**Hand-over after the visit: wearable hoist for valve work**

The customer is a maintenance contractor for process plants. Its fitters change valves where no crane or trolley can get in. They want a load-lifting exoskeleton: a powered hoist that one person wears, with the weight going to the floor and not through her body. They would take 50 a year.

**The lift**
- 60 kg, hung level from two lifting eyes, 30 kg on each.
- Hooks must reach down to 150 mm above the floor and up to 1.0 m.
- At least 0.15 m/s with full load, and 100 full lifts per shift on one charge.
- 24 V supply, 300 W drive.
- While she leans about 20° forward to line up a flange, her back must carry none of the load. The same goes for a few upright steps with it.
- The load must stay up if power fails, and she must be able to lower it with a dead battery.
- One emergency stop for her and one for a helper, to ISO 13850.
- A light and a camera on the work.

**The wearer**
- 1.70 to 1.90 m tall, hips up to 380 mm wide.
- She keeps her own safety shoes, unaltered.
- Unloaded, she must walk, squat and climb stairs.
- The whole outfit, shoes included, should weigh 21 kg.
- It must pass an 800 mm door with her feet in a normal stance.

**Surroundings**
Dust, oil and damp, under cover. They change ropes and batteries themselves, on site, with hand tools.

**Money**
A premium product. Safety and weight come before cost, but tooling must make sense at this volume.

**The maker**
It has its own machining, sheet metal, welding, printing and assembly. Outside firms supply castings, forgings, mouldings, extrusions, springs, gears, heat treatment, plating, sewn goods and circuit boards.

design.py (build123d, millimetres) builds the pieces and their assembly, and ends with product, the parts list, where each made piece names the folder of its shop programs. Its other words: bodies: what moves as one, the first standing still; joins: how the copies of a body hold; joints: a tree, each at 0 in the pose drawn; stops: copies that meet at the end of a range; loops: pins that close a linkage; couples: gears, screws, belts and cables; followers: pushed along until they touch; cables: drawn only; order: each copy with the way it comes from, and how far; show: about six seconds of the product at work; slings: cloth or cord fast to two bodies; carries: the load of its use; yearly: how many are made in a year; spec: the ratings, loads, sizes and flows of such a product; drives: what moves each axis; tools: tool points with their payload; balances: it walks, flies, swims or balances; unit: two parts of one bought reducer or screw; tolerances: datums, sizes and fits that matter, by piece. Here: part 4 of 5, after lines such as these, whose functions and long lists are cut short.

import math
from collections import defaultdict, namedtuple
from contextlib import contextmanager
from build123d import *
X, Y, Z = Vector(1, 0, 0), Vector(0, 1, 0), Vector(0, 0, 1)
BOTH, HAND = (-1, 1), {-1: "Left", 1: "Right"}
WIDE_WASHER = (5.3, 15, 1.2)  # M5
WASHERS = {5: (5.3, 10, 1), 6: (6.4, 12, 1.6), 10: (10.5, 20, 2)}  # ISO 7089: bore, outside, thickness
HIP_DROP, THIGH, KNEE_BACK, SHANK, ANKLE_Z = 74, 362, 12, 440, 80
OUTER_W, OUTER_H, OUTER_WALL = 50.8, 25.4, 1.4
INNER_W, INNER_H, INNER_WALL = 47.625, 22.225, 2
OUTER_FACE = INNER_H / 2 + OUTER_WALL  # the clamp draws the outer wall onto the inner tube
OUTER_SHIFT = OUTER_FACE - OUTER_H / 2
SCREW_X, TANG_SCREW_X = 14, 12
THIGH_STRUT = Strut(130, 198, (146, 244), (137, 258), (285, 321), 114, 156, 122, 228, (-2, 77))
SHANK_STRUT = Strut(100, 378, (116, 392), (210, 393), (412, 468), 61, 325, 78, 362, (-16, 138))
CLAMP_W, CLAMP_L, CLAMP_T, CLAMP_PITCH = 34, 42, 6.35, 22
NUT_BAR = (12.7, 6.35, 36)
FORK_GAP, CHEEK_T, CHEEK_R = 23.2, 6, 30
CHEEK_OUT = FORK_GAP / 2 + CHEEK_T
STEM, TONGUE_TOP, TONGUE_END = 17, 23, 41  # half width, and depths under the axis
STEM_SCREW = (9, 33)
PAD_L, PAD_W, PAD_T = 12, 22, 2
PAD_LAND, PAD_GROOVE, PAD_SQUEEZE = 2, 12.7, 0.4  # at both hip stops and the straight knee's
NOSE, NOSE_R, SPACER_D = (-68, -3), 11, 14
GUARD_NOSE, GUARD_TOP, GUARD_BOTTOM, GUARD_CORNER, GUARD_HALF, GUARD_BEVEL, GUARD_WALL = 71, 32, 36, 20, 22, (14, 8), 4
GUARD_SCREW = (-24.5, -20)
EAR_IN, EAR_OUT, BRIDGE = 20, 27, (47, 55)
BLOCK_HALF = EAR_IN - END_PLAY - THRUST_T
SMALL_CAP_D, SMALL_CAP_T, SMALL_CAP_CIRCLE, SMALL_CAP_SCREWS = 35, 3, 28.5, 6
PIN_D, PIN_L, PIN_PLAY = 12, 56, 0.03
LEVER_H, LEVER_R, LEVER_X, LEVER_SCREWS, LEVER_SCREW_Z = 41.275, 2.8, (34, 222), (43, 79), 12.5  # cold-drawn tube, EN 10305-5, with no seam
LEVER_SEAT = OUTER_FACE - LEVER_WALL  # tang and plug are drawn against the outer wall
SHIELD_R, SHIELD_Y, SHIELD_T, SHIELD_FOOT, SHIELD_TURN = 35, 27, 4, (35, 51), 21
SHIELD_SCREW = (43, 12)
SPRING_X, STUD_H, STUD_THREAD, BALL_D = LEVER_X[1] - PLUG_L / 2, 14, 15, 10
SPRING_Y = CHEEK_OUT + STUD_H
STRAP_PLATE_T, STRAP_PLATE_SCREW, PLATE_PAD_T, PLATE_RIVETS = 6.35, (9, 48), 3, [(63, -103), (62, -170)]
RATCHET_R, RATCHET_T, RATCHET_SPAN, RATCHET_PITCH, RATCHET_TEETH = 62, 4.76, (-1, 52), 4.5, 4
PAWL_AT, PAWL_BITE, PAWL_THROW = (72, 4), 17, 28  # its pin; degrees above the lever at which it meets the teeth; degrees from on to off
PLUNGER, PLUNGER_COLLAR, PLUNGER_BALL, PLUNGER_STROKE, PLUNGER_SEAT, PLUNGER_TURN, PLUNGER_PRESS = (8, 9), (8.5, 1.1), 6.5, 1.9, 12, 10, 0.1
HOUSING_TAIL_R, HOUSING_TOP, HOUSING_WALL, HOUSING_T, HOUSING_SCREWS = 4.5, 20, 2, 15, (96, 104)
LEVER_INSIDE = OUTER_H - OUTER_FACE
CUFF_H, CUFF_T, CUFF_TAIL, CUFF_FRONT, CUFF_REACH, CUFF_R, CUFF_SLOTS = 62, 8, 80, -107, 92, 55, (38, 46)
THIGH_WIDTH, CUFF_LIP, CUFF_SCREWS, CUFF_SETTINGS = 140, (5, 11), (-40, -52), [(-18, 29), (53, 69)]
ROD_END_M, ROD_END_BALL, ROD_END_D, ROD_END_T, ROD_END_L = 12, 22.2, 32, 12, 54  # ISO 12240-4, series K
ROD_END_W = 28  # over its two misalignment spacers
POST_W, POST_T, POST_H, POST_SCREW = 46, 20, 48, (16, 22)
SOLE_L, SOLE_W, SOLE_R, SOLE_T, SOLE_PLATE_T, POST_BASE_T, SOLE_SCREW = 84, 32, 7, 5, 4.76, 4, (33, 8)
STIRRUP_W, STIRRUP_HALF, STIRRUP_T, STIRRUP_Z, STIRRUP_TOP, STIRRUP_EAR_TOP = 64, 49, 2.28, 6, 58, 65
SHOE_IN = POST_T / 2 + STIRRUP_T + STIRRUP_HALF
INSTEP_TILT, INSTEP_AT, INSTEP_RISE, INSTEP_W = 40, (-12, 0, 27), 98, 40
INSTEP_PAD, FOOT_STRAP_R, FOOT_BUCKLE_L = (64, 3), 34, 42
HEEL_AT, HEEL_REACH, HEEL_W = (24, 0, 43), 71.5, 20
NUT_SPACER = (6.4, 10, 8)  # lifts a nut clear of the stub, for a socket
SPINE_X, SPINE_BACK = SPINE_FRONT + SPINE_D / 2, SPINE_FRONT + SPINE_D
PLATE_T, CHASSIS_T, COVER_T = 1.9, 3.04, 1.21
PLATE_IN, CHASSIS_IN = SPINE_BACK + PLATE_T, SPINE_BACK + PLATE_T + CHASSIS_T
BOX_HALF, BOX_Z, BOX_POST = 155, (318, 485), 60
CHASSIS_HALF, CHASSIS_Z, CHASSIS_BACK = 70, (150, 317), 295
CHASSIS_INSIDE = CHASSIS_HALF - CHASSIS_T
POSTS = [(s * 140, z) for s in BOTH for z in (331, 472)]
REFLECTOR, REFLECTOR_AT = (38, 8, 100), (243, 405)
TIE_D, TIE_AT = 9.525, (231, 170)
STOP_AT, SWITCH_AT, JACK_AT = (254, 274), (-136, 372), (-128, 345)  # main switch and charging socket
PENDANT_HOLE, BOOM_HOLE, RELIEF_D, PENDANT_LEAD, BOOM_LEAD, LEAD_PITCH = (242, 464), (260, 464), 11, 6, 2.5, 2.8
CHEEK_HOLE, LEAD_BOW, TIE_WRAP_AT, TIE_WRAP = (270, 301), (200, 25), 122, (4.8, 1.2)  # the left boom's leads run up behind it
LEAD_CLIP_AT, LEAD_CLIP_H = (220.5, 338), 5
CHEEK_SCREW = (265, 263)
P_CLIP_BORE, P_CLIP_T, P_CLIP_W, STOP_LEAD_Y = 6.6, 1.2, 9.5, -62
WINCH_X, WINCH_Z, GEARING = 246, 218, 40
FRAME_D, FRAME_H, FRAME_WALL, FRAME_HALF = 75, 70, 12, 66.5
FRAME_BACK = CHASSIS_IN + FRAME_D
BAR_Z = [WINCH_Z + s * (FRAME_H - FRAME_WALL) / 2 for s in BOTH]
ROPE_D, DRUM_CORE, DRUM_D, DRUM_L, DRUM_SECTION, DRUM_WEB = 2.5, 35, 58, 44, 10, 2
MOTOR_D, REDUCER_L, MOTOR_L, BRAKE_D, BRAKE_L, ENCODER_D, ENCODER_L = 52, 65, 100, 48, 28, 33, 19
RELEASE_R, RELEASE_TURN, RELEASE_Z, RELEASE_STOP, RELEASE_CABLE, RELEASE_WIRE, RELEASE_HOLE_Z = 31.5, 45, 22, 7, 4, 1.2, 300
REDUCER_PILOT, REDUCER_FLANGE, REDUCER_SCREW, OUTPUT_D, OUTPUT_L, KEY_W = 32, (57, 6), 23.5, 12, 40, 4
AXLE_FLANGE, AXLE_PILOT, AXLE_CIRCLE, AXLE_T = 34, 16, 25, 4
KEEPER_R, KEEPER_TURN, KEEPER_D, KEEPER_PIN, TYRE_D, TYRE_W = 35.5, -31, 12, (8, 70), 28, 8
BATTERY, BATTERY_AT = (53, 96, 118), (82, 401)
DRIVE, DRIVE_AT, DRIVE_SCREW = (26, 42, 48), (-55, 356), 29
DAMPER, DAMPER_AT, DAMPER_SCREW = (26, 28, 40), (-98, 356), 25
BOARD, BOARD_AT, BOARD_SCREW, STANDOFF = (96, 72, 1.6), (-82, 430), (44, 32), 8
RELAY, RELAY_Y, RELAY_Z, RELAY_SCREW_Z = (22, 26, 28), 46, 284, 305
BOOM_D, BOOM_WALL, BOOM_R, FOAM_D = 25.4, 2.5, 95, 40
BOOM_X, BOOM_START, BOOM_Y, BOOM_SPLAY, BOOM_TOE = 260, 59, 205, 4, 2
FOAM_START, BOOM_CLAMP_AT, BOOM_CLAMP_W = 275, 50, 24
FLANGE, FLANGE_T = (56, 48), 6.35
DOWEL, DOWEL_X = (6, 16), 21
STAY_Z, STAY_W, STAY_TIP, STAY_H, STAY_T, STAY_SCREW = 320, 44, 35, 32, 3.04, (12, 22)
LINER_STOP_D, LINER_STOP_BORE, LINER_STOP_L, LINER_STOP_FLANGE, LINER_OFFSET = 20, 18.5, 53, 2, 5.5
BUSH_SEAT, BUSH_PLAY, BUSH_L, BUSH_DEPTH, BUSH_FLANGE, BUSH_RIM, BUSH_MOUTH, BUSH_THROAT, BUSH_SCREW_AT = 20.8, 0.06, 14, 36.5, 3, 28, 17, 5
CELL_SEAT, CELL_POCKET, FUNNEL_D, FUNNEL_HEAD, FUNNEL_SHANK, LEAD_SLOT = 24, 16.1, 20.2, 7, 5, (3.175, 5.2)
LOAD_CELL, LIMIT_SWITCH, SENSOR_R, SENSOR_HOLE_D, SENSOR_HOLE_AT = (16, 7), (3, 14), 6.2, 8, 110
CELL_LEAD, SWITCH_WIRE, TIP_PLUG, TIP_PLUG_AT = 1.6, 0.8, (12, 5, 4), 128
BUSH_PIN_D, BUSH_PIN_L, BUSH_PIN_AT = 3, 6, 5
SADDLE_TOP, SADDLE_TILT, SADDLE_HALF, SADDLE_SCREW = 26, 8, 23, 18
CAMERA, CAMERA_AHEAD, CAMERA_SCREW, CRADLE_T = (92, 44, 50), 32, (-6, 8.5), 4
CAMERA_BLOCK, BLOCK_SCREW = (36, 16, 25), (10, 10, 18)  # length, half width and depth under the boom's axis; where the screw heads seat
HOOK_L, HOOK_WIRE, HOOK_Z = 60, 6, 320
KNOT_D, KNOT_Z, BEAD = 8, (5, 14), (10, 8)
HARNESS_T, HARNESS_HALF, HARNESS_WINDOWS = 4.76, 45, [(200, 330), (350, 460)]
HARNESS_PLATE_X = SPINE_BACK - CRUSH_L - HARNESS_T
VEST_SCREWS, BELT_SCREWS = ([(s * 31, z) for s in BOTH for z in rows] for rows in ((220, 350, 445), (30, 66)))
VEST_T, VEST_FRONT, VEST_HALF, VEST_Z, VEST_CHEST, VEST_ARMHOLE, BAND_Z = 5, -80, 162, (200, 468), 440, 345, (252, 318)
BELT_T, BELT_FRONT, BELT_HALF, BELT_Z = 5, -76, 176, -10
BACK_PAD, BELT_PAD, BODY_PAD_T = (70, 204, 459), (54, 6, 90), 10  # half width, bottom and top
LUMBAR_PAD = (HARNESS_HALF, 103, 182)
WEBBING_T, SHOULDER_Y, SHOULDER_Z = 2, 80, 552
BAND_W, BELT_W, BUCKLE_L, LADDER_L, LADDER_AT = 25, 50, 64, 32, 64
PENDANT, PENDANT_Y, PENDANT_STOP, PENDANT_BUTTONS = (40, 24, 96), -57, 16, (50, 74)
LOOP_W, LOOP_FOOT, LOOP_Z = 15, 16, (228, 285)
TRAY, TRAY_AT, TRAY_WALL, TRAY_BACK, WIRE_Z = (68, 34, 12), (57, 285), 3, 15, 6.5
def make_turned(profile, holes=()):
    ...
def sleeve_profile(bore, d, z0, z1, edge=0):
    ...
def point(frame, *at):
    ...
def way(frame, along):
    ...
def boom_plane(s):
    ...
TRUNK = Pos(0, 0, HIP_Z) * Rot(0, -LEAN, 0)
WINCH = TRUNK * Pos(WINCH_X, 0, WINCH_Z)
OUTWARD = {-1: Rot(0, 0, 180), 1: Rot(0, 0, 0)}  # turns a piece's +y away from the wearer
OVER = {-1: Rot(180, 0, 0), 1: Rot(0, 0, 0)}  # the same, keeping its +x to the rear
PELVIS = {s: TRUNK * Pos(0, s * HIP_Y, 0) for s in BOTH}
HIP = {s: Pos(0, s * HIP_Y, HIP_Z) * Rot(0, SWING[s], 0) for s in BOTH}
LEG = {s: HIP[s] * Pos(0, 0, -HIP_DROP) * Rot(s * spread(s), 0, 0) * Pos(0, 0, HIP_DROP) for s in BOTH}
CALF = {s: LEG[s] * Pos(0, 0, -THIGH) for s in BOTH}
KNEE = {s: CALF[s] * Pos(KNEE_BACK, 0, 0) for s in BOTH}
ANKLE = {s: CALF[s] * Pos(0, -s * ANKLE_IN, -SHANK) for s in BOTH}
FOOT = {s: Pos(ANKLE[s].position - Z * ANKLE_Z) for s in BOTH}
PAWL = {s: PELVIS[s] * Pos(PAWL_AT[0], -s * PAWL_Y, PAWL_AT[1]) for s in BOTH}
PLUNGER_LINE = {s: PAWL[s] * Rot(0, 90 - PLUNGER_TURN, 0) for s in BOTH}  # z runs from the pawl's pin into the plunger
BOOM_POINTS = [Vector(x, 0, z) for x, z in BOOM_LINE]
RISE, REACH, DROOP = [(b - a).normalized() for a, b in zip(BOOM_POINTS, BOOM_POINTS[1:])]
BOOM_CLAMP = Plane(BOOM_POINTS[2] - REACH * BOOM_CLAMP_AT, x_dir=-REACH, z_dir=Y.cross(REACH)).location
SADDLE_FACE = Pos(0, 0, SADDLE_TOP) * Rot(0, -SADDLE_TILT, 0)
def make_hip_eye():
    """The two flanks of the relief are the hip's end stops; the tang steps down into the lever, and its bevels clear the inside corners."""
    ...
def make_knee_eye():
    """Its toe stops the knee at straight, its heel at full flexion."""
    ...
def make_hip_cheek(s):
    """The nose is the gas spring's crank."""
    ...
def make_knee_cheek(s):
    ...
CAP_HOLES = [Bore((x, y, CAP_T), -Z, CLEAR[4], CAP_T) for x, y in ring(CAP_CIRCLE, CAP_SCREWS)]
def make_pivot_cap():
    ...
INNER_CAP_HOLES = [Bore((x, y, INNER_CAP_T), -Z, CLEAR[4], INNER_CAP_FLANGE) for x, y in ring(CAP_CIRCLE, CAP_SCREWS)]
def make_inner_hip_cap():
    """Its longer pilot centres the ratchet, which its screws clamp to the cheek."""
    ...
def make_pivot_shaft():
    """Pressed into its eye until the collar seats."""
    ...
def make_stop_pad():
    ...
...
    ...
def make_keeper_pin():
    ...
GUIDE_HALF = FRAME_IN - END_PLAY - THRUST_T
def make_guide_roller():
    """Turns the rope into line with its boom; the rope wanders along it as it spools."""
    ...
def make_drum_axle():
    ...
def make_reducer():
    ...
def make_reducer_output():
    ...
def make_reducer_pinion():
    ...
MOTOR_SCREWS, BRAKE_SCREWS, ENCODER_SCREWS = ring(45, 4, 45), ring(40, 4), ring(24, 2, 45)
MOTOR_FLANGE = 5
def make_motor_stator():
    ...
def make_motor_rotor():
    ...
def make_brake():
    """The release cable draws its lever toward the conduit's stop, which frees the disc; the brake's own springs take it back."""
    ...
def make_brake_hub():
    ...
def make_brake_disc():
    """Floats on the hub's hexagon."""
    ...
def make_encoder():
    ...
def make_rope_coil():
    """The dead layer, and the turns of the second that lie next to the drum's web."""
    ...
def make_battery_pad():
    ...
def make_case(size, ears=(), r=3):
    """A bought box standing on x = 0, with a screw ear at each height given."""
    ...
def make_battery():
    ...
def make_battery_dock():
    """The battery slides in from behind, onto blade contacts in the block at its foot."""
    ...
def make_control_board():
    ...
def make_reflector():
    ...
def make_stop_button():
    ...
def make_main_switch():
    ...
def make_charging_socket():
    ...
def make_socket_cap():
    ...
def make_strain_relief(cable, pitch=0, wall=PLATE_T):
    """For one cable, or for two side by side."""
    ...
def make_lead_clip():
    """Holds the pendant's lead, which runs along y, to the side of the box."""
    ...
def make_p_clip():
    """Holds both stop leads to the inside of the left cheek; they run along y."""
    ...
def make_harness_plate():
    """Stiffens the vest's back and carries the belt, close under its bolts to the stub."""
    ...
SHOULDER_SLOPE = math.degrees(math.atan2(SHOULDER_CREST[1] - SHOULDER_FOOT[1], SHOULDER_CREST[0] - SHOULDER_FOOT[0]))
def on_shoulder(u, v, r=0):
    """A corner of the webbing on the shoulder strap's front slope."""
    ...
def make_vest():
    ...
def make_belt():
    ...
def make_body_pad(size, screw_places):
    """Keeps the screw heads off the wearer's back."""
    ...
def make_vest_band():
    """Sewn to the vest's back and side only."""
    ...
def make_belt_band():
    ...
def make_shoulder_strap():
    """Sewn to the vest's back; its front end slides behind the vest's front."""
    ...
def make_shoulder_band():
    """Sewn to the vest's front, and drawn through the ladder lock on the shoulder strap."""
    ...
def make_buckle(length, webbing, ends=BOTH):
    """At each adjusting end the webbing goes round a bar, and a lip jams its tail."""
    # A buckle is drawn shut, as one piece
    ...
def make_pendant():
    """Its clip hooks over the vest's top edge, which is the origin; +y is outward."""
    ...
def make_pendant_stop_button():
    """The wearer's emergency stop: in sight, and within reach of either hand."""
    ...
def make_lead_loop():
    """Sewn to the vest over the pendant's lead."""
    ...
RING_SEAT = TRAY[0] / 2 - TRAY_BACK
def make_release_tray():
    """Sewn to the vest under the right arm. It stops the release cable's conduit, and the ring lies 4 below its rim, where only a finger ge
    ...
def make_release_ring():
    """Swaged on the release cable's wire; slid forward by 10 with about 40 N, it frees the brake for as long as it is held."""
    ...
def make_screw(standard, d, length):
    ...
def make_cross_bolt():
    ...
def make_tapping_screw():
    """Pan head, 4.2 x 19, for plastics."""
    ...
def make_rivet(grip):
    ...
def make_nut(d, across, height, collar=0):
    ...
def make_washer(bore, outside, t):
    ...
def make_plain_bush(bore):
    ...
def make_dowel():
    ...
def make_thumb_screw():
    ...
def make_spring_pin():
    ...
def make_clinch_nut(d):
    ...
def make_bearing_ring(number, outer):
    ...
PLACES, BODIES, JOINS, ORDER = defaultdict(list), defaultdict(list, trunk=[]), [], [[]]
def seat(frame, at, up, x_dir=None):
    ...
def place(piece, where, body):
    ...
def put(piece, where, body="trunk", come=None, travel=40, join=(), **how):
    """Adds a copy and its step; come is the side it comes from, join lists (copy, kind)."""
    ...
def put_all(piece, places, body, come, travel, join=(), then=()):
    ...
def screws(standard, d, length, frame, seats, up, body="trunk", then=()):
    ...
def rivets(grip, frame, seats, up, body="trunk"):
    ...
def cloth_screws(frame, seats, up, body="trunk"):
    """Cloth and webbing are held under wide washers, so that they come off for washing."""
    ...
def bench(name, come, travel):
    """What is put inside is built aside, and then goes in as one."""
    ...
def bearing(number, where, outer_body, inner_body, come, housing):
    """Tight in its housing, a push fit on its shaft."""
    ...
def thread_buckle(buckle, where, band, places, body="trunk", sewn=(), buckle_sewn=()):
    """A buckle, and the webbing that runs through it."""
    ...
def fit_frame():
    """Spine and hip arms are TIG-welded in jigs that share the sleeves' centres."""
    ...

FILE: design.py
def fit_winch():
    up, back = way(TRUNK, Z), way(TRUNK, X)
    top = WINCH * Pos(0, 0, FRAME_H / 2)
    motor = top * Pos(0, 0, REDUCER_L)
    brake = motor * Pos(0, 0, MOTOR_L)
    put("Winch frame", WINCH)
    with bench("drum", back, 80):
        drum = put("Drum", WINCH, "drum")
        bearing(6900, WINCH * Pos(0, 0, -DRUM_L / 2), "drum", "trunk", -up, drum)
        for s in BOTH:
            put("Rope coil", seat(WINCH, (0, 0, s * DRUM_WEB / 2), Z * s), "drum", join=[(drum, "linked")], in_place="wound")
    with bench("gear motor", up, 60):
        ORDER[-1].append({"put": [place("Motor stator", motor, "trunk"), place("Motor rotor", motor, "rotor")]})
        put("Brake hub", brake, "rotor", up, join=[("Motor rotor-1", "press")])  # while the shaft's other end is bare, and stands on the anvil
        put("Reducer pinion", top, "rotor", -up, join=[("Motor rotor-1", "press")])
        ORDER[-1].append({"put": [place("Reducer", top, "trunk"), place("Reducer output", top, "drum")], "from": -up, "travel": 30})
        screws("ISO4762", 3, 12, motor, [(x, y, MOTOR_FLANGE) for x, y in MOTOR_SCREWS], Z)
    screws("ISO4762", 5, 16, top, [(x, y, REDUCER_FLANGE[1]) for x, y in REDUCER_SCREWS], Z)
    ORDER[-1].append({"put": [place("Brake", brake, "trunk"), place("Brake disc", brake, "rotor")], "from": up, "travel": 40})
    screws("ISO4762", 3, 35, brake, [(x, y, BRAKE_L) for x, y in BRAKE_SCREWS], Z)
    put("Encoder", brake * Pos(0, 0, BRAKE_L), come=up)
    screws("ISO4762", 3, 25, brake, [(x, y, BRAKE_L + ENCODER_L) for x, y in ENCODER_SCREWS], Z)
    axle = WINCH * Pos(0, 0, -FRAME_H / 2)
    put("Drum axle", axle, come=-up)
    screws("ISO4762", 4, 12, axle, [(x, y, -AXLE_T) for x, y in AXLE_SCREWS], -Z)
    screws("ISO4026", 4, 20, WINCH, [(KEYWAY - 0.3 + 20, 0, SET_SCREW_Z)], X, "drum")
    keeper = WINCH * Pos(KEEPER_X, KEEPER_Y, 0)
    with bench("keeper", back, 25):
        roller = put("Keeper roller", keeper * Pos(0, 0, -FRAME_IN), "keeper")
        for ends in DRUM_GROOVES:
            put("Pinch tyre", keeper * Pos(0, 0, (sum(ends) - TYRE_W) / 2), "keeper", up, join=[(roller, "press")])
    put("Keeper pin", keeper * Pos(0, 0, -KEEPER_PIN[1] / 2), come=-up, travel=75)
    screws("ISO4026", 4, 5, keeper, [(KEEPER_PIN[0] / 2 + 5, 0, BAR_Z[0] - WINCH_Z)], X)
    for s, (x, y) in GUIDES.items():
        body = f"{HAND[s].lower()} guide roller"
        with bench(body, back * s, 60):
            roller = put("Guide roller", WINCH * Pos(x, y, 0), body)
            for k in BOTH:
                put("Roller bush", seat(WINCH, (x, y, k * GUIDE_HALF), Z * k), body, up * k, 12, [(roller, "press")])
        put("Guide pin", WINCH * Pos(x, y, -KEEPER_PIN[1] / 2), come=-up, travel=75)
        screws("ISO4026", 4, 20, WINCH, [(x, y + s * (KEEPER_PIN[0] / 2 + 20), BAR_Z[0] - WINCH_Z)], Y * s)


def fit_back_unit():
    back = way(TRUNK, X)
    with bench("back plate", back, 40):
        plate = put("Back plate", TRUNK)
        pressed = [(plate, "press")]
        put_all("Clinch nut M6", [seat(TRUNK, (PLATE_IN, y, z), X) for y, z in SPINE_BOLTS[4:]], "trunk", back, 5, pressed)
        put_all("Clinch nut M4", [seat(TRUNK, (SPINE_BACK, y, z), -X) for y, z in BATTERY_SCREWS + DRIVE_SCREWS + DAMPER_SCREWS], "trunk", -back, 5, pressed)
        put_all("Board standoff", [seat(TRUNK, (SPINE_BACK, y, z), X) for y, z in BOARD_POSTS], "trunk", -back, 10, pressed)
        for s in BOTH:
            put_all("Clinch nut M4", [seat(TRUNK, (x, s * (BOX_HALF - PLATE_T), z), Y * -s) for x, z in STAY_SCREWS], "trunk", Y * -s, 5, pressed)
            piece, (x, z) = ("Pendant strain relief", PENDANT_HOLE) if s < 0 else ("Boom strain relief", BOOM_HOLE)
            put(piece, seat(TRUNK, (x, s * BOX_HALF, z), Y * s, Z), come=Y * s, travel=10, join=[(plate, "snap")])
            put("Reflector", seat(TRUNK, (REFLECTOR_AT[0], s * BOX_HALF, REFLECTOR_AT[1]), Y * s, X), come=Y * s, join=[(plate, "glue")])
        put("Lead clip", seat(TRUNK, (LEAD_CLIP_AT[0], -BOX_HALF, LEAD_CLIP_AT[1]), -Y, X), come=-Y, join=[(plate, "glue")])
        put("Main switch", seat(TRUNK, (SPINE_BACK, *SWITCH_AT), -X, Z), come=-back, join=[(plate, "snap")])
        put("Charging socket", seat(TRUNK, (SPINE_BACK, *JACK_AT), -X), come=-back)
        put("Socket nut", seat(TRUNK, (PLATE_IN, *JACK_AT), X), come=back, travel=15)
        put("Socket cap", seat(TRUNK, (SPINE_BACK, *JACK_AT), -X), come=-back, travel=8, join=[("Charging socket-1", "press")])
        put_all("Cover spacer", [seat(TRUNK, (PLATE_IN, y, z), X) for y, z in POSTS], "trunk", back, 10)
        screws("ISO7380", 4, 10, TRUNK, [(SPINE_BACK, y, z) for y, z in POSTS], -X)
    with bench("harness plate", -back, 40):
        harness = put("Harness plate", TRUNK * Pos(HARNESS_PLATE_X, 0, 0))
        put_all("Clinch nut M5", [seat(TRUNK, (HARNESS_PLATE_X + HARNESS_T, y, z), X) for y, z in VEST_SCREWS + BELT_SCREWS], "trunk", back, 5, [(harness, "press")])
    screws("ISO7380", 6, 40, TRUNK, [(HARNESS_PLATE_X, y, z) for y, z in SPINE_BOLTS[4:]], -X)  # only button heads face the wearer
    screws("ISO7380", 6, 50, TRUNK, [(HARNESS_PLATE_X, y, z) for y, z in STUB_BOLTS], -X)
    put_all("Nut spacer", [seat(TRUNK, (SPINE_BACK, y, z), X) for y, z in STUB_BOLTS], "trunk", back, 20)
    put_all("Lock nut M6", [seat(TRUNK, (SPINE_BACK + NUT_SPACER[2], y, z), X, Z) for y, z in STUB_BOLTS], "trunk", back, 12)
    with bench("chassis", back, 40):
        chassis = put("Winch chassis", TRUNK)
        put_all("Clinch nut M4", [seat(TRUNK, (PLATE_IN, y, z), -X) for y, z in RELAY_SCREWS], "trunk", -back, 5, [(chassis, "press")])
        for piece, (s, (x, z)) in zip(("Cheek strain relief", "Release grommet"), CHEEK_HOLES.items()):
            put(piece, seat(TRUNK, (x, s * CHASSIS_HALF, z), Y * s, Z), come=Y * s, travel=10, join=[(chassis, "snap")])
    with bench("winch", back, 100):
        fit_winch()
    screws("ISO7380", 6, 50, TRUNK, [(HARNESS_PLATE_X, y, z) for y, z in SPINE_BOLTS[:4]], -X)
    put("Chassis tie", seat(TRUNK, (TIE_AT[0], 0, TIE_AT[1]), Y), come=way(TRUNK, -Z), travel=30)
    for s in BOTH:
        screws("ISO7380", 5, 12, TRUNK, [(TIE_AT[0], s * CHASSIS_HALF, TIE_AT[1])], Y * s)


def fit_electrics():
    back = way(TRUNK, X)
    put("Battery dock", TRUNK * Pos(PLATE_IN, *BATTERY_AT), come=back, travel=70)
    screws("ISO7380", 4, 6, TRUNK, [(PLATE_IN + 2, y, z) for y, z in BATTERY_SCREWS], X)
    put("Motor drive", TRUNK * Pos(PLATE_IN, *DRIVE_AT), come=back, travel=70)
    put("Braking relay", TRUNK * Pos(PLATE_IN, *DAMPER_AT), come=back, travel=70)
    screws("ISO7380", 4, 6, TRUNK, [(PLATE_IN + 2, y, z) for y, z in DRIVE_SCREWS + DAMPER_SCREWS], X)
    for piece, s in (("Contactor", -1), ("Fuse holder", 1)):
        put(piece, TRUNK * Pos(CHASSIS_IN, s * RELAY_Y, RELAY_Z), come=back, travel=90)
    screws("ISO7380", 4, 8, TRUNK, [(CHASSIS_IN + 2, y, z) for y, z in RELAY_SCREWS], X)
    put("Stop button", seat(TRUNK, (STOP_AT[0], CHASSIS_HALF, STOP_AT[1]), Y), come=Y, travel=30)
    put("Stop button nut", seat(TRUNK, (STOP_AT[0], CHASSIS_INSIDE, STOP_AT[1]), -Y, Z), come=-Y, travel=27)
    clip = seat(TRUNK, (CHEEK_SCREW[0], -CHASSIS_INSIDE, CHEEK_SCREW[1]), Y, Z)
    put("P-clip", clip, come=Y, travel=10)
    screws("ISO7380", 4, 12, clip, [(0, 0, -CHASSIS_T)], -Z)
    put("Lock nut M4", clip * Pos(0, 0, 2 * P_CLIP_T), come=Y, travel=10)
    put("Control board", seat(TRUNK, (SPINE_BACK + STANDOFF, *BOARD_AT), X, Y), come=back, travel=60)
    screws("ISO7380", 3, 8, TRUNK, [(SPINE_BACK + STANDOFF + BOARD[2], y, z) for y, z in BOARD_POSTS], X)


def fit_covers():
    """They close the boxes once rope and leads are in."""
    back = way(TRUNK, X)
    put("Lower cover", TRUNK, come=back, travel=85)
    screws("ISO7380", 4, 10, TRUNK, [(FRAME_BACK + COVER_T, y, z) for y, z in COVER_SCREWS], X)
    with bench("upper cover", back, 70):
        cover = put("Upper cover", TRUNK)
        put_all("Clinch nut M4", [seat(TRUNK, (COVER_IN, y, z), -X) for y, z in DOOR_SCREWS], "trunk", -back, 5, [(cover, "press")])
    screws("ISO7380", 4, 10, TRUNK, [(COVER_IN + COVER_T, y, z) for y, z in POSTS], X)
    put("Battery", TRUNK * Pos(PLATE_IN, *BATTERY_AT), come=back, travel=70)
    with bench("battery door", back, 20):
        door = put("Battery door", seat(TRUNK, (COVER_IN + COVER_T, *BATTERY_AT), X, Y))
        put("Battery pad", seat(TRUNK, (COVER_IN + COVER_T, *BATTERY_AT), -X, Y), come=-back, join=[(door, "glue")])
    put_all("Thumb screw", [seat(TRUNK, (COVER_IN + COVER_T + PLATE_T, y, z), X) for y, z in DOOR_SCREWS], "trunk", back, 9)


def fit_boom(s):
    plane = TRUNK * boom_plane(s)
    clamp = plane * BOOM_CLAMP
    up = way(clamp, Z)
    foot = TRUNK * Pos(STAY_SEAT.X, s * BOX_HALF, STAY_Z) * OUTWARD[s]
    stay = put("Boom stay", foot, come=Y * s)
    screws("ISO7380", 4, 8, TRUNK, [(x, s * (BOX_HALF + STAY_T), z) for x, z in STAY_SCREWS], Y * s)
    put("Stay trim", foot * Pos(0, STAY_REACH, 0), come=Y * s, join=[(stay, "glue")])
    dowels = [seat(TRUNK, (BOOM_X + k * DOWEL_X, s * (FRAME_HALF + FLANGE_T), WINCH_Z), Y * -s) for k in BOTH]
    put_all("Boom dowel", dowels, "trunk", Y * s, 12, [("Winch frame-1", "press")])
    with bench(f"{HAND[s]} boom", Y * s, 30):
        boom = put(f"{HAND[s]} boom", TRUNK)
        put("Boom flange", seat(TRUNK, (BOOM_X, s * FRAME_HALF, WINCH_Z), Y * s, X), come=Y * -s, travel=20, join=[(boom, "weld")])
        put(f"{HAND[s]} rope liner", TRUNK, in_place="threaded")
        root, tip = [TRUNK * end for end in boom_ends(s)]
        put("Liner stop", root, come=way(root, Z), travel=LINER_STOP_L + 2)
        put("Spring pin", seat(root, (BOOM_D / 2 - 0.1, 0, -BUSH_PIN_AT), -X), come=way(root, X), travel=8, join=[(boom, "press")])
        with bench(f"{HAND[s]} tip cartridge", way(tip, Z), BUSH_DEPTH + FUNNEL_HEAD + 2):
            bush = put("Rope bush", tip)
            put("Limit switch", tip * Pos(0, -SENSOR_R, -LIMIT_SWITCH[1]), come=way(tip, -Z), join=[(bush, "glue")])
            put("Load cell", tip * Pos(0, 0, -CELL_AT), come=way(tip, -Z), travel=15)
            put("Liner funnel", tip * Pos(0, 0, -BUSH_DEPTH), come=way(tip, -Z), travel=10, join=[(bush, "press")])
        for k in BOTH:
            screws("ISO7380", 4, 8, tip, [(k * BOOM_D / 2, 0, -BUSH_SCREW_AT)], X * k)
        put("Tip plug", clamp * Pos(TIP_PLUG_AT - BOOM_CLAMP_AT, s * TIP_PLUG[1] / 2, BOOM_D / 2), come=up, travel=10)
        put("Long sleeve", plane, along=boom, join=[(boom, "glue")])
        put("Tip sleeve", plane, along=boom, join=[(boom, "glue")])
    screws("ISO4762", 6, 20, TRUNK, [(BOOM_X + x, s * (FRAME_HALF + FLANGE_T), WINCH_Z + z) for x, z in FLANGE_SCREWS], Y * s)
    if s < 0:
        put("Cable tie", seat(plane, RISE * TIE_WRAP_AT, RISE, Y.cross(RISE)), join=[(boom, "tie")], in_place="tied")
        fit_camera(clamp, boom)
    else:
        fit_lamp(clamp, boom)


def fit_camera(clamp, boom):
    face, inward, (x, head, z) = clamp * SADDLE_FACE, way(clamp, Y), BLOCK_SCREW
    with bench("camera", inward, 50):
        put("Camera block", clamp, join=[(boom, "clamp")])
        put("Camera cradle", face, come=way(face, Z))
        put("Camera", face * Pos(0, 0, CRADLE_T), come=way(face, Z))
        screws("ISO4762", 4, 20, face, [(*CAMERA_SCREW, -8)], -Z)
    put("Camera block cap", clamp, come=-inward, travel=30, join=[(boom, "clamp")])
    put_all("Tapping screw", [seat(clamp, (x, -head, k * z), -Y) for k in BOTH], "trunk", -inward, 20)


def fit_lamp(clamp, boom):
    face, up = clamp * SADDLE_FACE, way(clamp, Z)
    with bench("lamp", up, 30):
        put("Clamp saddle", clamp, join=[(boom, "clamp")])
        put("Lamp", face, come=way(face, Z))
        screws("ISO4762", 4, 16, face, [(0, 0, -8)], -Z)
    put("Clamp cap", clamp, come=-up, travel=25, join=[(boom, "clamp")])
    put_all("Tapping screw", [seat(clamp, (0, k * SADDLE_SCREW, -9), -Z) for k in BOTH], "trunk", -up, 20)


def fit_eye(piece, frame, body, come):
    with bench(f"{body} {piece} {len(PLACES[piece]) + 1}", come, 65):
        eye_copy = put(piece, frame, body)
        put("Pivot shaft", seat(frame, (0, 0, 0), Y), body, way(frame, Y), join=[(eye_copy, "press")])


def fit_cheeks(joint, frame, stem_x, body):
    for k in BOTH:
        put(f"{HAND[k]} {joint} cheek", frame * Pos(0, k * FORK_GAP / 2, 0), body, way(frame, Y * k), 12)
        screws("ISO10642", 5, 16, frame, [(stem_x + j * STEM_SCREW[0], k * CHEEK_OUT, -STEM_SCREW[1]) for j in BOTH], Y * k, body)


def fit_caps(frame, fixed, moving, ratchet_side=None):
    for k in BOTH:
        out, cap = way(frame, Y * k), seat(frame, (0, k * CHEEK_OUT, 0), Y * k, X)
        piece, holes, length = ("Inner hip cap", INNER_CAP_HOLES, 12) if k == ratchet_side else ("Pivot cap", CAP_HOLES, 10)
        with bench(f"{moving} {HAND[k]} cap", out, 12):
            housing = put(piece, cap, moving)
            bearing(6002, cap * Pos(0, 0, -CHEEK_T), moving, fixed, -out, housing)
            if k == ratchet_side:
                put("Hip ratchet", frame * Pos(0, k * (CHEEK_OUT + RATCHET_T / 2), 0), moving, -out, 12)
        screws("ISO7380", 4, length, cap, [hole.at for hole in holes], Z, moving)


def fit_pawl(s):
    """Pin, cam and teeth get lithium grease."""
    side, inward, forward = HAND[s].lower(), Y * -s, way(PLUNGER_LINE[s], -Z)
    put("Pawl pin", seat(PELVIS[s], (PAWL_AT[0], s * LEVER_SEAT, PAWL_AT[1]), inward), come=inward, travel=30)
    put("Washer M10", seat(PELVIS[s], (PAWL_AT[0], -s * LEVER_INSIDE, PAWL_AT[1]), inward), come=inward, travel=15)
    put("Hip pawl", PAWL[s], f"{side} pawl", inward, 15)
    with bench(f"{side} pawl housing", inward, 15):
        housing = put(f"{HAND[s]} pawl housing", PELVIS[s])
        unit = [place("Spring plunger", PLUNGER_LINE[s] * Pos(0, 0, PLUNGER_SEAT), "trunk"), place("Plunger ball", PLUNGER_LINE[s] * Pos(0, 0, BALL_AT), f"{side} plunger ball")]
        ORDER[-1].append({"put": unit, "from": forward, "travel": 12})
        JOINS.append([unit[0], housing, "press"])
    screws("ISO7380", 3, 20, PELVIS[s], [(x, -s * (LEVER_INSIDE + HOUSING_T), 0) for x in HOUSING_SCREWS], inward)

def fit_hip(s):
    pelvis, hip, body = PELVIS[s], HIP[s], f"{HAND[s].lower()} hip"
    fit_eye("Hip eye", pelvis, "trunk", way(TRUNK, -X))
    screws("ISO7380", 5, 12, pelvis, [(x, s * OUTER_FACE, k * LEVER_SCREW_Z) for x in LEVER_SCREWS for k in BOTH], Y * s)
    put("Lever plug", pelvis * Pos(SPRING_X, 0, 0), come=way(TRUNK, X))
    put("Stud spacer", seat(pelvis, (SPRING_X, s * OUTER_FACE, 0), Y * s), come=Y * s)
    with bench(f"{body} yoke", way(hip, -Z), 30):
        yoke = put("Hip yoke", hip, body)
        for k in BOTH:
            put("Stop pad", seat(hip, (k * (STEM - PAD_T), 0, -TONGUE_TOP - PAD_LAND - PAD_L / 2), X * k, Z), body, way(hip, X * k), 5, [(yoke, "glue")])
    fit_cheeks("hip", hip, 0, body)
    put("Nose spacer", seat(hip, (NOSE[0], -FORK_GAP / 2, NOSE[1]), Y), body, way(hip, -X))
    screws("ISO7380", 8, 16, hip, [(NOSE[0], -s * CHEEK_OUT, NOSE[1])], Y * -s, body)
    fit_caps(hip, "trunk", body, -s)
    fit_pawl(s)
    shield = hip * Rot(0, -SHIELD_TURN, 0) * OVER[s]
    put("Hip shield", shield, body, Y * -s, 15)
    screws("ISO7380", 5, 12, shield, [(SHIELD_SCREW[0], -SHIELD_Y, k * SHIELD_SCREW[1]) for k in BOTH], -Y, body, then=[Y * (-s * SHIELD_T), way(TRUNK, X * -120)])
    with bench(f"{body} strap plate", Y * -s, 15):
        put("Strap plate", hip * Pos(0, -s * (CHEEK_OUT + STRAP_PLATE_T / 2), 0), body)
        put("Plate pad", hip * Pos(0, -s * (CHEEK_OUT + STRAP_PLATE_T + PLATE_PAD_T / 2), 0), body, Y * -s)
        rivets(STRAP_PLATE_T + PLATE_PAD_T, hip, [(x, -s * CHEEK_OUT, z) for x, z in PLATE_RIVETS], Y * s, body)
    screws("ISO4762", 4, 16, hip, [(k * STRAP_PLATE_SCREW[0], -s * (CHEEK_OUT + STRAP_PLATE_T), -STRAP_PLATE_SCREW[1]) for k in BOTH], Y * -s, body)
    tail, nose = spring_ends(s)
    spring = [place("Ball stud", seat(pelvis, (SPRING_X, s * CHEEK_OUT, 0), Y * s), "trunk"), place("Ball stud", seat(hip, (NOSE[0], s * CHEEK_OUT, NOSE[1]), Y * s), body)]
    for half, end, other in (("cylinder", tail, nose), ("rod", nose, tail)):
        spring += [place(piece, seat(Location(), end, Y * s, other - end), f"{HAND[s].lower()} {half}") for piece in (f"Gas spring {half}", "Ball socket")]
    ORDER[-1].append({"put": spring, "from": Y * s, "travel": 20})  # held in a spring compressor: even at dead centre it is 10 short of its free length


def spring_ends(s):
    return point(PELVIS[s], SPRING_X, s * SPRING_Y, 0), point(HIP[s], NOSE[0], s * SPRING_Y, NOSE[1])


def fit_strut(name, strut, frame, upper, lower, heads):
    """frame: at the joint above, +y outward; heads: the side of the tang screws' heads."""
    down, out = way(frame, -Z), way(frame, Y)
    with bench(f"{upper} tube", down, 45):
        inner = put(f"{name} inner tube", frame * Pos(0, 0, -strut.inner_top), upper)
        put("Nut bar", frame * Pos(0, INNER_H / 2 - INNER_WALL - NUT_BAR[1] / 2, -strut.clamp), upper, down, 70, [(inner, "glue")])
    screws("ISO7380", 5, 16, frame, [(k * TANG_SCREW_X, heads * INNER_H / 2, -strut.tang_screw) for k in BOTH], Y * heads, upper)
    put(f"{name} outer tube", frame * Pos(0, OUTER_SHIFT, -strut.top), lower, down, strut.inner_length)
    put("Clamp plate", frame * Pos(0, OUTER_FACE, -strut.clamp), upper, out)
    screws("ISO7380", 5, 16, frame, [(0, OUTER_FACE + CLAMP_T, k * CLAMP_PITCH / 2 - strut.clamp) for k in BOTH], Y, upper)


def fit_leg(s):
    side = HAND[s].lower()
    hip, thigh, knee, shank, ankle = [f"{side} {link}" for link in ("hip", "upper thigh", "lower thigh", "upper shank", "lower shank")]
    leg, calf, pivot = LEG[s] * OUTWARD[s], CALF[s] * OUTWARD[s], HIP[s] * Pos(0, 0, -HIP_DROP)
    down, out, back = way(leg, -Z), way(leg, Y), way(pivot, X)
    with bench(f"{thigh} block", down, 40):
        head = put("Thigh block", leg * Pos(0, 0, -HIP_DROP), thigh)
        for k in BOTH:
            put("Abduction bush", seat(pivot, (k * BLOCK_HALF, 0, 0), X * k), thigh, back * k, 15, [(head, "press")])
    put("Abduction pin", seat(pivot, (0, 0, 0), X), hip, -back, 60)
    for k in BOTH:
        cap = seat(pivot, (k * EAR_OUT, 0, 0), X * k, Y)
        put("Abduction cap", cap, hip, back * k, 8)
        screws("ISO7380", 3, 8, cap, [hole.at for hole in SMALL_CAP_HOLES], Z, hip)
        screws("ISO4762" if k < 0 else "ISO7380", 6, 12, cap, [(0, 0, SMALL_CAP_T)], Z, hip)
    fit_strut("Thigh", THIGH_STRUT, leg, thigh, knee, -1)
    fit_eye("Knee eye", KNEE[s], knee, down)
    screws("ISO7380", 5, 12, leg, [(k * SCREW_X, OUTER_FACE, -z) for z in THIGH_STRUT.screws for k in BOTH], Y, knee)
    with bench(f"{shank} yoke", down, 30):
        yoke = put("Shank yoke", CALF[s], shank)
        put("Stop pad", CALF[s] * Pos(PAD_LAND + PAD_L / 2 - STEM, 0, -TONGUE_TOP - PAD_T), shank, -down, 5, [(yoke, "glue")])
        put("Stop pad", seat(CALF[s], (STEM - PAD_T, 0, -TONGUE_TOP - PAD_L / 2), X, Z), shank, back, 5, [(yoke, "glue")])
    fit_cheeks("knee", KNEE[s], -KNEE_BACK, shank)
    put(f"{HAND[s]} knee guard", KNEE[s], shank, -back, 70)
    screws("ISO7380", 3, 10, KNEE[s], [(GUARD_SCREW[0], -s * GUARD_HALF, GUARD_SCREW[1])], Y * -s, shank)
    fit_caps(KNEE[s], knee, shank)
    fit_strut("Shank", SHANK_STRUT, calf, shank, ankle, 1)
    put("Ankle block", calf * Pos(0, 0, -SHANK), ankle, down, 80)
    screws("ISO7380", 5, 12, calf, [(k * SCREW_X, OUTER_FACE, -z) for z in SHANK_STRUT.screws for k in BOTH], Y, ankle)
    cuff = LEG[s] * Pos(0, s * (OUTER_FACE - OUTER_H), -THIGH_STRUT.screws[0]) * OVER[s]
    with bench(f"{side} cuff", -out, 10):
        shell = put("Thigh cuff", cuff, knee)
        put("Thigh strap", cuff, knee, join=[(shell, "tie")], in_place="threaded")
        screws("ISO4762", 4, 70, cuff, [(x, CUFF_SCREW_Y, s * CUFF_H / 2) for x in CUFF_SCREWS], Z * s, knee)
        put_all("Lock nut M4", [seat(cuff, (x, CUFF_SCREW_Y, -s * CUFF_H / 2), Z * -s) for x in CUFF_SCREWS], knee, down, 10)
    put_all("Wide washer", [seat(cuff, (k * SCREW_X, -CUFF_T, 0), -Y) for k in BOTH], knee, -out, 5)
    screws("ISO7380", 5, 20, cuff, [(k * SCREW_X, -CUFF_T - WIDE_WASHER[2], 0) for k in BOTH], -Y, knee)
    put("Cuff pad", cuff, knee, -out, 15, [(shell, "glue")])


def fit_foot(s):
    foot, ankle = f"{HAND[s].lower()} foot", f"{HAND[s].lower()} lower shank"
    post, shoe, inward = FOOT[s], FOOT[s] * Pos(0, -s * SHOE_IN, 0), way(ANKLE[s], Y * -s)
    put("Ankle spacer", seat(ANKLE[s], (0, s * ROD_END_W / 2, 0), Y * s), ankle, inward, 8)
    with bench(f"{foot} post", inward, 20):
        ORDER[-1].append({"put": [place("Rod end", post * Pos(0, 0, ANKLE_Z), foot), place("Rod end ball", seat(ANKLE[s], (0, 0, 0), Y), ankle)]})
        put("Thin nut M12", post * Pos(0, 0, POST_H), foot, -Z)
        base = post * OUTWARD[s]
        put("Foot post", base, foot, -Z)
        with bench(f"{foot} sole", -Z, 10):
            plate = put("Sole plate", base * Pos(0, 0, SOLE_T), foot)
            put("Post sole", base, foot, -Z, 10, [(plate, "glue")])
        screws("ISO7380", 4, 8, base, [(x, y, POST_Z + POST_BASE_T) for x, y in SOLE_SCREWS], Z, foot)
    screws("ISO7380", 10, 55, ANKLE[s], [(0, -s * ROD_END_W / 2, 0)], Y * -s, ankle)
    with bench(f"{foot} shoe", Y * -s, 20):
        stirrup = put("Stirrup", shoe, foot)
        put_all("Clinch nut M5", [seat(shoe, (k * POST_SCREW[0], s * STIRRUP_HALF, POST_SCREW[1]), Y * -s) for k in BOTH], foot, Y * -s, 5, [(stirrup, "press")])
        put("Stirrup tread", shoe * Pos(0, 0, STIRRUP_Z - SOLE_T), foot, -Z, 10, [(stirrup, "glue")])
        put("Work shoe", shoe, foot, path=[Z * 9, X * 220])
        cushion = put("Instep pad", shoe * INSTEP, foot, way(INSTEP, Z), 60)
        halves = thread_buckle("Instep buckle", shoe * INSTEP * Pos(0, 0, INSTEP_RISE) * Rot(0, 0, 90), "Instep strap", [shoe * INSTEP * OUTWARD[k] for k in BOTH], foot)
        halves += thread_buckle("Heel buckle", shoe * HEEL * Pos(0, 0, HEEL_REACH) * Rot(0, 0, 90), "Heel strap", [shoe * HEEL * OUTWARD[k] for k in BOTH], foot)
        JOINS.extend([[cushion, halves[s > 0], "sew"], *([half, stirrup, "tie"] for half in halves)])
    screws("ISO4762", 5, 25, post, [(k * POST_SCREW[0], s * POST_T / 2, POST_SCREW[1]) for k in BOTH], Y * s, foot)


def fit_harness():
    front = way(TRUNK, -X)
    with bench("vest", front, 40):
        vest = put("Vest", TRUNK)
        x, z, _ = on_shoulder(LADDER_AT, -WEBBING_T / 2)
        for side in [TRUNK * Pos(0, s * SHOULDER_Y, 0) for s in BOTH]:
            strap = put("Shoulder strap", side, come=way(TRUNK, Z), travel=60, join=[(vest, "sew")])
            thread_buckle("Ladder lock", side * Pos(x, 0, z) * Rot(0, -SHOULDER_SLOPE, 0), "Shoulder band", [side], sewn=[vest], buckle_sewn=[strap])
        for z in BAND_Z:
            thread_buckle("Vest buckle", seat(TRUNK, (VEST_FRONT, 0, z), -X, Y), "Vest band", [TRUNK * Pos(0, 0, z) * OVER[s] for s in BOTH], sewn=[vest])
        put_all("Lead loop", [seat(TRUNK, (VEST_FRONT, PENDANT_Y, z), -X, Y) for z in LOOP_Z], "trunk", front, 20, [(vest, "sew")])
        tray = seat(TRUNK, (TRAY_AT[0], VEST_HALF, TRAY_AT[1]), Y, X)
        put("Release tray", tray, come=Y, travel=15, join=[(vest, "sew")])
    put("Release ring", tray * Pos(RING_SEAT, 0, WIRE_Z), come=Y, travel=15)
    put("Lumbar pad", TRUNK * Pos(HARNESS_PLATE_X - BODY_PAD_T, 0, 0), come=front, travel=15, join=[("Harness plate-1", "glue")])
    belt = put("Belt", TRUNK, come=front, travel=30)
    cloth_screws(TRUNK, [(HARNESS_PLATE_X - VEST_T, y, z) for y, z in VEST_SCREWS + BELT_SCREWS], -X)
    for piece, garment in (("Back pad", vest), ("Belt pad", belt)):
        put(piece, TRUNK * Pos(HARNESS_PLATE_X - VEST_T - BODY_PAD_T, 0, 0), come=front, travel=15, join=[(garment, "glue")])
    thread_buckle("Belt buckle", seat(TRUNK, (BELT_FRONT, 0, BELT_Z), -X, Y), "Belt band", [TRUNK * Pos(0, 0, BELT_Z) * OVER[s] for s in BOTH], sewn=[belt])
    put("Seat strap", Location(), "left hip", join=[("Strap plate-1", "tie")], in_place="threaded")
    pendant = TRUNK * Pos(VEST_FRONT, PENDANT_Y, VEST_CHEST) * Rot(0, 0, 90)
    unit = [place("Pendant", pendant, "trunk"), place("Pendant stop button", seat(pendant, (0, PENDANT[1], -PENDANT_STOP), Y), "trunk")]
    ORDER[-1].append({"put": unit, "path": [way(TRUNK, Z * 33), front * 30]})
    JOINS.append([unit[0], vest, "clamp"])


TIPS = {s: point(TRUNK * boom_plane(s), *(BOOM_POINTS[-1] + DROOP * BUSH_FLANGE)) for s in BOTH}
HOOKS = {s: Pos(TIPS[s].X, TIPS[s].Y, HOOK_Z) for s in BOTH}


def fit_hooks():
    for s in BOTH:
        body = f"{HAND[s].lower()} hook"
        hook = put("Snap hook", HOOKS[s], body, -X)
        knot = put("Rope knot", HOOKS[s], body, join=[(hook, "linked")], in_place="tied")
        put("Stop bead", HOOKS[s] * Pos(0, 0, KNOT_Z[1]), body, Z, 10, [(knot, "rests")])


fit_frame()
fit_back_unit()
fit_electrics()
for hand in BOTH:
    fit_boom(hand)
    fit_hip(hand)
    fit_leg(hand)
    fit_foot(hand)
fit_harness()
fit_hooks()
fit_covers()


def copies(piece, shape):
    return [where * shape for where in PLACES[piece]]


if __name__ == "__main__":
    assembly = Compound(children=[
        *copies("Spine", make_spine()),  # Spine
        *copies("Crush tube", make_crush_tube()),  # Crush tube
        *copies("Cross sleeve", make_cross_sleeve()),  # Cross sleeve
        *copies("Spine stub", make_spine_stub()),  # Spine stub
        *copies("Sleeve collar", make_sleeve_collar()),  # Sleeve collar
        *copies("Hip lever", make_hip_lever()),  # Hip lever
        *copies("Left upper pelvic tube", make_pelvic_tube("Upper", -1)),  # Left upper pelvic tube
        *copies("Left lower pelvic tube", make_pelvic_tube("Lower", -1)),  # Left lower pelvic tube
        *copies("Right upper pelvic tube", make_pelvic_tube("Upper", 1)),  # Right upper pelvic tube
        *copies("Right lower pelvic tube", make_pelvic_tube("Lower", 1)),  # Right lower pelvic tube
        *copies("Back plate", make_back_plate()),  # Back plate
        *copies("Harness plate", make_harness_plate()),  # Harness plate
        *copies("Winch chassis", make_winch_chassis()),  # Winch chassis
        *copies("Winch frame", make_winch_frame()),  # Winch frame
        *copies("Drum", make_drum()),  # Drum
        *copies("Drum axle", make_drum_axle()),  # Drum axle
        *copies("Keeper roller", make_keeper_roller()),  # Keeper roller
        *copies("Guide roller", make_guide_roller()),  # Guide roller
        *copies("Chassis tie", make_chassis_tie()),  # Chassis tie
        *copies("Battery door", make_battery_door()),  # Battery door
        *copies("Battery pad", make_battery_pad()),  # Battery pad
        *copies("Control board", make_control_board()),  # Control board
        *copies("Boom stay", make_boom_stay()),  # Boom stay
        *copies("Left boom", make_boom(-1)),  # Left boom
        *copies("Boom flange", make_boom_flange()),  # Boom flange
        *copies("Rope bush", make_rope_bush()),  # Rope bush
        *copies("Liner stop", make_liner_stop()),  # Liner stop
        *copies("Clamp saddle", make_clamp_saddle()),  # Clamp saddle
        *copies("Camera cradle", make_camera_cradle()),  # Camera cradle
        *copies("Clamp cap", make_clamp_cap()),  # Clamp cap
        *copies("Hip eye", make_hip_eye()),  # Hip eye
        *copies("Pivot shaft", make_pivot_shaft()),  # Pivot shaft
        *copies("Lever plug", make_lever_plug()),  # Lever plug
        *copies("Stud spacer", make_stud_spacer()),  # Stud spacer
        *copies("Hip yoke", make_hip_yoke()),  # Hip yoke
        *copies("Stop pad", make_stop_pad()),  # Stop pad
        *copies("Left hip cheek", make_hip_cheek(-1)),  # Left hip cheek
        *copies("Right hip cheek", make_hip_cheek(1)),  # Right hip cheek
        *copies("Nose spacer", make_nose_spacer()),  # Nose spacer
        *copies("Pivot cap", make_pivot_cap()),  # Pivot cap
        *copies("Inner hip cap", make_inner_hip_cap()),  # Inner hip cap
        *copies("Hip ratchet", make_hip_ratchet()),  # Hip ratchet
        *copies("Hip pawl", make_hip_pawl()),  # Hip pawl
        *copies("Left pawl housing", make_pawl_housing(-1)),  # Left pawl housing
        *copies("Right pawl housing", make_pawl_housing(1)),  # Right pawl housing
        *copies("Hip shield", make_hip_shield()),  # Hip shield
        *copies("Strap plate", make_strap_plate()),  # Strap plate
        *copies("Plate pad", make_plate_pad()),  # Plate pad
        *copies("Thigh block", make_thigh_block()),  # Thigh block
        *copies("Abduction pin", make_abduction_pin()),  # Abduction pin
        *copies("Abduction cap", make_abduction_cap()),  # Abduction cap
        *copies("Thigh inner tube", make_inner_strut(THIGH_STRUT)),  # Thigh inner tube
        *copies("Nut bar", make_nut_bar()),  # Nut bar
        *copies("Thigh outer tube", make_outer_strut(THIGH_STRUT)),  # Thigh outer tube
        *copies("Clamp plate", make_clamp_plate()),  # Clamp plate
        *copies("Knee eye", make_knee_eye()),  # Knee eye
        *copies("Shank yoke", make_shank_yoke()),  # Shank yoke
        *copies("Left knee cheek", make_knee_cheek(-1)),  # Left knee cheek
        *copies("Right knee cheek", make_knee_cheek(1)),  # Right knee cheek
        *copies("Left knee guard", make_knee_guard(-1)),  # Left knee guard
        *copies("Shank inner tube", make_inner_strut(SHANK_STRUT)),  # Shank inner tube
        *copies("Shank outer tube", make_outer_strut(SHANK_STRUT)),  # Shank outer tube
        *copies("Ankle block", make_ankle_block()),  # Ankle block
        *copies("Ankle spacer", make_ankle_spacer()),  # Ankle spacer
        *copies("Thigh cuff", make_thigh_cuff()),  # Thigh cuff
        *copies("Thigh strap", make_thigh_strap()),  # Thigh strap
        *copies("Cuff pad", make_cuff_pad()),  # Cuff pad
        *copies("Foot post", make_foot_post()),  # Foot post
        *copies("Stirrup", make_stirrup()),  # Stirrup
        *copies("Instep strap", make_instep_strap()),  # Instep strap
        *copies("Instep pad", make_instep_pad()),  # Instep pad
        *copies("Heel strap", make_heel_strap()),  # Heel strap
        *copies("Right boom", make_boom(1)),  # Right boom
        *copies("Right knee guard", make_knee_guard(1)),  # Right knee guard
        *copies("Vest", make_vest()),  # Vest
        *copies("Shoulder strap", make_shoulder_strap()),  # Shoulder strap
        *copies("Vest band", make_vest_band()),  # Vest band
        *copies("Shoulder band", make_shoulder_band()),  # Shoulder band
        *copies("Belt band", make_belt_band()),  # Belt band
        *copies("Belt", make_belt()),  # Belt
        *copies("Back pad", make_body_pad(BACK_PAD, VEST_SCREWS)),  # Back pad
        *copies("Belt pad", make_body_pad(BELT_PAD, BELT_SCREWS)),  # Belt pad
        *copies("Seat strap", make_seat_strap()),  # Seat strap
        *copies("Lower cover", make_lower_cover()),  # Lower cover
        *copies("Upper cover", make_upper_cover()),  # Upper cover
        *copies("Pinch tyre", make_pinch_tyre()),  # Pinch tyre
        *copies("Liner funnel", make_liner_funnel()),  # Liner funnel
        *copies("Camera block", make_camera_block(1)),  # Camera block
        *copies("Camera block cap", make_camera_block(-1)),  # Camera block cap
        *copies("Sole plate", make_sole_plate()),  # Sole plate
        *copies("Post sole", make_post_sole()),  # Post sole
        *copies("Stirrup tread", make_stirrup_tread()),  # Stirrup tread
        *copies("Lumbar pad", make_body_pad(LUMBAR_PAD, STUB_BOLTS)),  # Lumbar pad
        *copies("Lead loop", make_lead_loop()),  # Lead loop
        *copies("Release tray", make_release_tray()),  # Release tray
        *copies("Lock nut M6", make_nut(6, 10, 5.2, 1.8)),  # Lock nut M6
        *copies("Lock nut M5", make_nut(5, 8, 4.7, 1.5)),  # Lock nut M5
        *copies("Lock nut M4", make_nut(4, 7, 3.2, 1.8)),  # Lock nut M4
        *copies("Cross bolt", make_cross_bolt()),  # Cross bolt
        *copies("Washer M6", make_washer(*WASHERS[6])),  # Washer M6
        *copies("Washer M5", make_washer(*WASHERS[5])),  # Washer M5
        *copies("Spine plug", make_spine_plug()),  # Spine plug
        *copies("Clinch nut M6", make_clinch_nut(6)),  # Clinch nut M6
        *copies("Clinch nut M4", make_clinch_nut(4)),  # Clinch nut M4
        *copies("Board standoff", make_turned(sleeve_profile(3, 4.2, 0, STANDOFF))),  # Board standoff
        *copies("Boom strain relief", make_strain_relief(BOOM_LEAD, LEAD_PITCH)),  # Boom strain relief
        *copies("Pendant strain relief", make_strain_relief(PENDANT_LEAD)),  # Pendant strain relief
        *copies("Cheek strain relief", make_strain_relief(BOOM_LEAD, LEAD_PITCH, CHASSIS_T)),  # Cheek strain relief
        *copies("Release grommet", make_strain_relief(RELEASE_CABLE, wall=CHASSIS_T)),  # Release grommet
        *copies("Release ring", make_release_ring()),  # Release ring
        *copies("Lead clip", make_lead_clip()),  # Lead clip
        *copies("P-clip", make_p_clip()),  # P-clip
        *copies("Cable tie", make_cable_tie()),  # Cable tie
        *copies("Tip plug", make_tip_plug()),  # Tip plug
        *copies("Reflector", make_reflector()),  # Reflector
        *copies("Main switch", make_main_switch()),  # Main switch
        *copies("Charging socket", make_charging_socket()),  # Charging socket
        *copies("Socket nut", make_nut(8, 13, 4)),  # Socket nut
        *copies("Socket cap", make_socket_cap()),  # Socket cap
        *copies("Cover spacer", make_nut(4, 7, BOX_POST)),  # Cover spacer
        *copies("Clinch nut M5", make_clinch_nut(5)),  # Clinch nut M5
        *copies("Bearing 6900 outer ring", make_bearing_ring(6900, outer=True)),  # Bearing 6900 outer ring
        *copies("Bearing 6900 inner ring", make_bearing_ring(6900, outer=False)),  # Bearing 6900 inner ring
        *copies("Rope coil", make_rope_coil()),  # Rope coil
        *copies("Motor stator", make_motor_stator()),  # Motor stator
        *copies("Motor rotor", make_motor_rotor()),  # Motor rotor
        *copies("Reducer pinion", make_reducer_pinion()),  # Reducer pinion
        *copies("Reducer", make_reducer()),  # Reducer
        *copies("Reducer output", make_reducer_output()),  # Reducer output
        *copies("Brake", make_brake()),  # Brake
        *copies("Brake disc", make_brake_disc()),  # Brake disc
        *copies("Brake hub", make_brake_hub()),  # Brake hub
        *copies("Encoder", make_encoder()),  # Encoder
        *copies("Keeper pin", make_keeper_pin()),  # Keeper pin
        *copies("Guide pin", make_keeper_pin()),  # Guide pin
        *copies("Roller bush", make_plain_bush(KEEPER_PIN[0])),  # Roller bush
        *copies("Boom dowel", make_dowel()),  # Boom dowel
        *copies("Battery", make_battery()),  # Battery
        *copies("Battery dock", make_battery_dock()),  # Battery dock
        *copies("Thumb screw", make_thumb_screw()),  # Thumb screw
        *copies("Motor drive", make_case(DRIVE, (-DRIVE_SCREW, DRIVE_SCREW))),  # Motor drive
        *copies("Braking relay", make_case(DAMPER, (-DAMPER_SCREW, DAMPER_SCREW))),  # Braking relay
        *copies("Contactor", make_case(RELAY, [RELAY_SCREW_Z - RELAY_Z])),  # Contactor
        *copies("Fuse holder", make_case(RELAY, [RELAY_SCREW_Z - RELAY_Z])),  # Fuse holder
        *copies("Stop button", make_stop_button()),  # Stop button
        *copies("Stop button nut", make_nut(16, 19, 3)),  # Stop button nut
        *copies("Stay trim", make_stay_trim()),  # Stay trim
        *copies("Left rope liner", make_rope_liner(-1)),  # Left rope liner
        *copies("Spring pin", make_spring_pin()),  # Spring pin

        *copies("Load cell", make_load_cell()),  # Load cell
        *copies("Limit switch", make_limit_switch()),  # Limit switch
        *copies("Long sleeve", make_long_sleeve()),  # Long sleeve
        *copies("Tip sleeve", make_tip_sleeve()),  # Tip sleeve
        *copies("Camera", make_camera()),  # Camera
        *copies("Tapping screw", make_tapping_screw()),  # Tapping screw
        *copies("Bearing 6002 outer ring", make_bearing_ring(6002, outer=True)),  # Bearing 6002 outer ring
        *copies("Bearing 6002 inner ring", make_bearing_ring(6002, outer=False)),  # Bearing 6002 inner ring
        *copies("Wide washer", make_washer(*WIDE_WASHER)),  # Wide washer
        *copies("Nut spacer", make_washer(*NUT_SPACER)),  # Nut spacer
        *copies("Ball stud", make_ball_stud()),  # Ball stud
        *copies("Gas spring cylinder", make_gas_spring_cylinder()),  # Gas spring cylinder
        *copies("Ball socket", make_ball_socket()),  # Ball socket
        *copies("Gas spring rod", make_gas_spring_rod()),  # Gas spring rod
        *copies("Pawl pin", make_pawl_pin()),  # Pawl pin
        *copies("Washer M10", make_washer(*WASHERS[10])),  # Washer M10
        *copies("Spring plunger", make_spring_plunger()),  # Spring plunger
        *copies("Plunger ball", make_plunger_ball()),  # Plunger ball
        *copies("Abduction bush", make_plain_bush(PIN_D)),  # Abduction bush
        *copies("Rod end", make_rod_end()),  # Rod end
        *copies("Rod end ball", make_rod_end_ball()),  # Rod end ball
        *copies("Thin nut M12", make_nut(ROD_END_M, 18, 6)),  # Thin nut M12
        *copies("Rivet 4x9.35", make_rivet(STRAP_PLATE_T + PLATE_PAD_T)),  # Rivet 4x9.35
        *copies("Work shoe", make_work_shoe()),  # Work shoe
        *copies("Instep buckle", make_buckle(FOOT_BUCKLE_L, INSTEP_W)),  # Instep buckle
        *copies("Heel buckle", make_buckle(FOOT_BUCKLE_L, HEEL_W)),  # Heel buckle
        *copies("Right rope liner", make_rope_liner(1)),  # Right rope liner
        *copies("Lamp", make_lamp()),  # Lamp
        *copies("Vest buckle", make_buckle(BUCKLE_L, BAND_W)),  # Vest buckle
        *copies("Belt buckle", make_buckle(BUCKLE_L, BELT_W)),  # Belt buckle
        *copies("Ladder lock", make_buckle(LADDER_L, BAND_W, [-1])),  # Ladder lock
        *copies("Pendant", make_pendant()),  # Pendant
        *copies("Pendant stop button", make_pendant_stop_button()),  # Pendant stop button
        *copies("Snap hook", make_snap_hook()),  # Snap hook
        *copies("Rope knot", make_rope_knot()),  # Rope knot
        *copies("Stop bead", make_stop_bead()),  # Stop bead
        *copies("Countersunk screw M5x16 with nylon patch", make_screw("ISO10642", 5, 16)),  # Countersunk screw M5x16 with nylon patch
        *copies("Set screw M4x5 with nylon patch", make_screw("ISO4026", 4, 5)),  # Set screw M4x5 with nylon patch
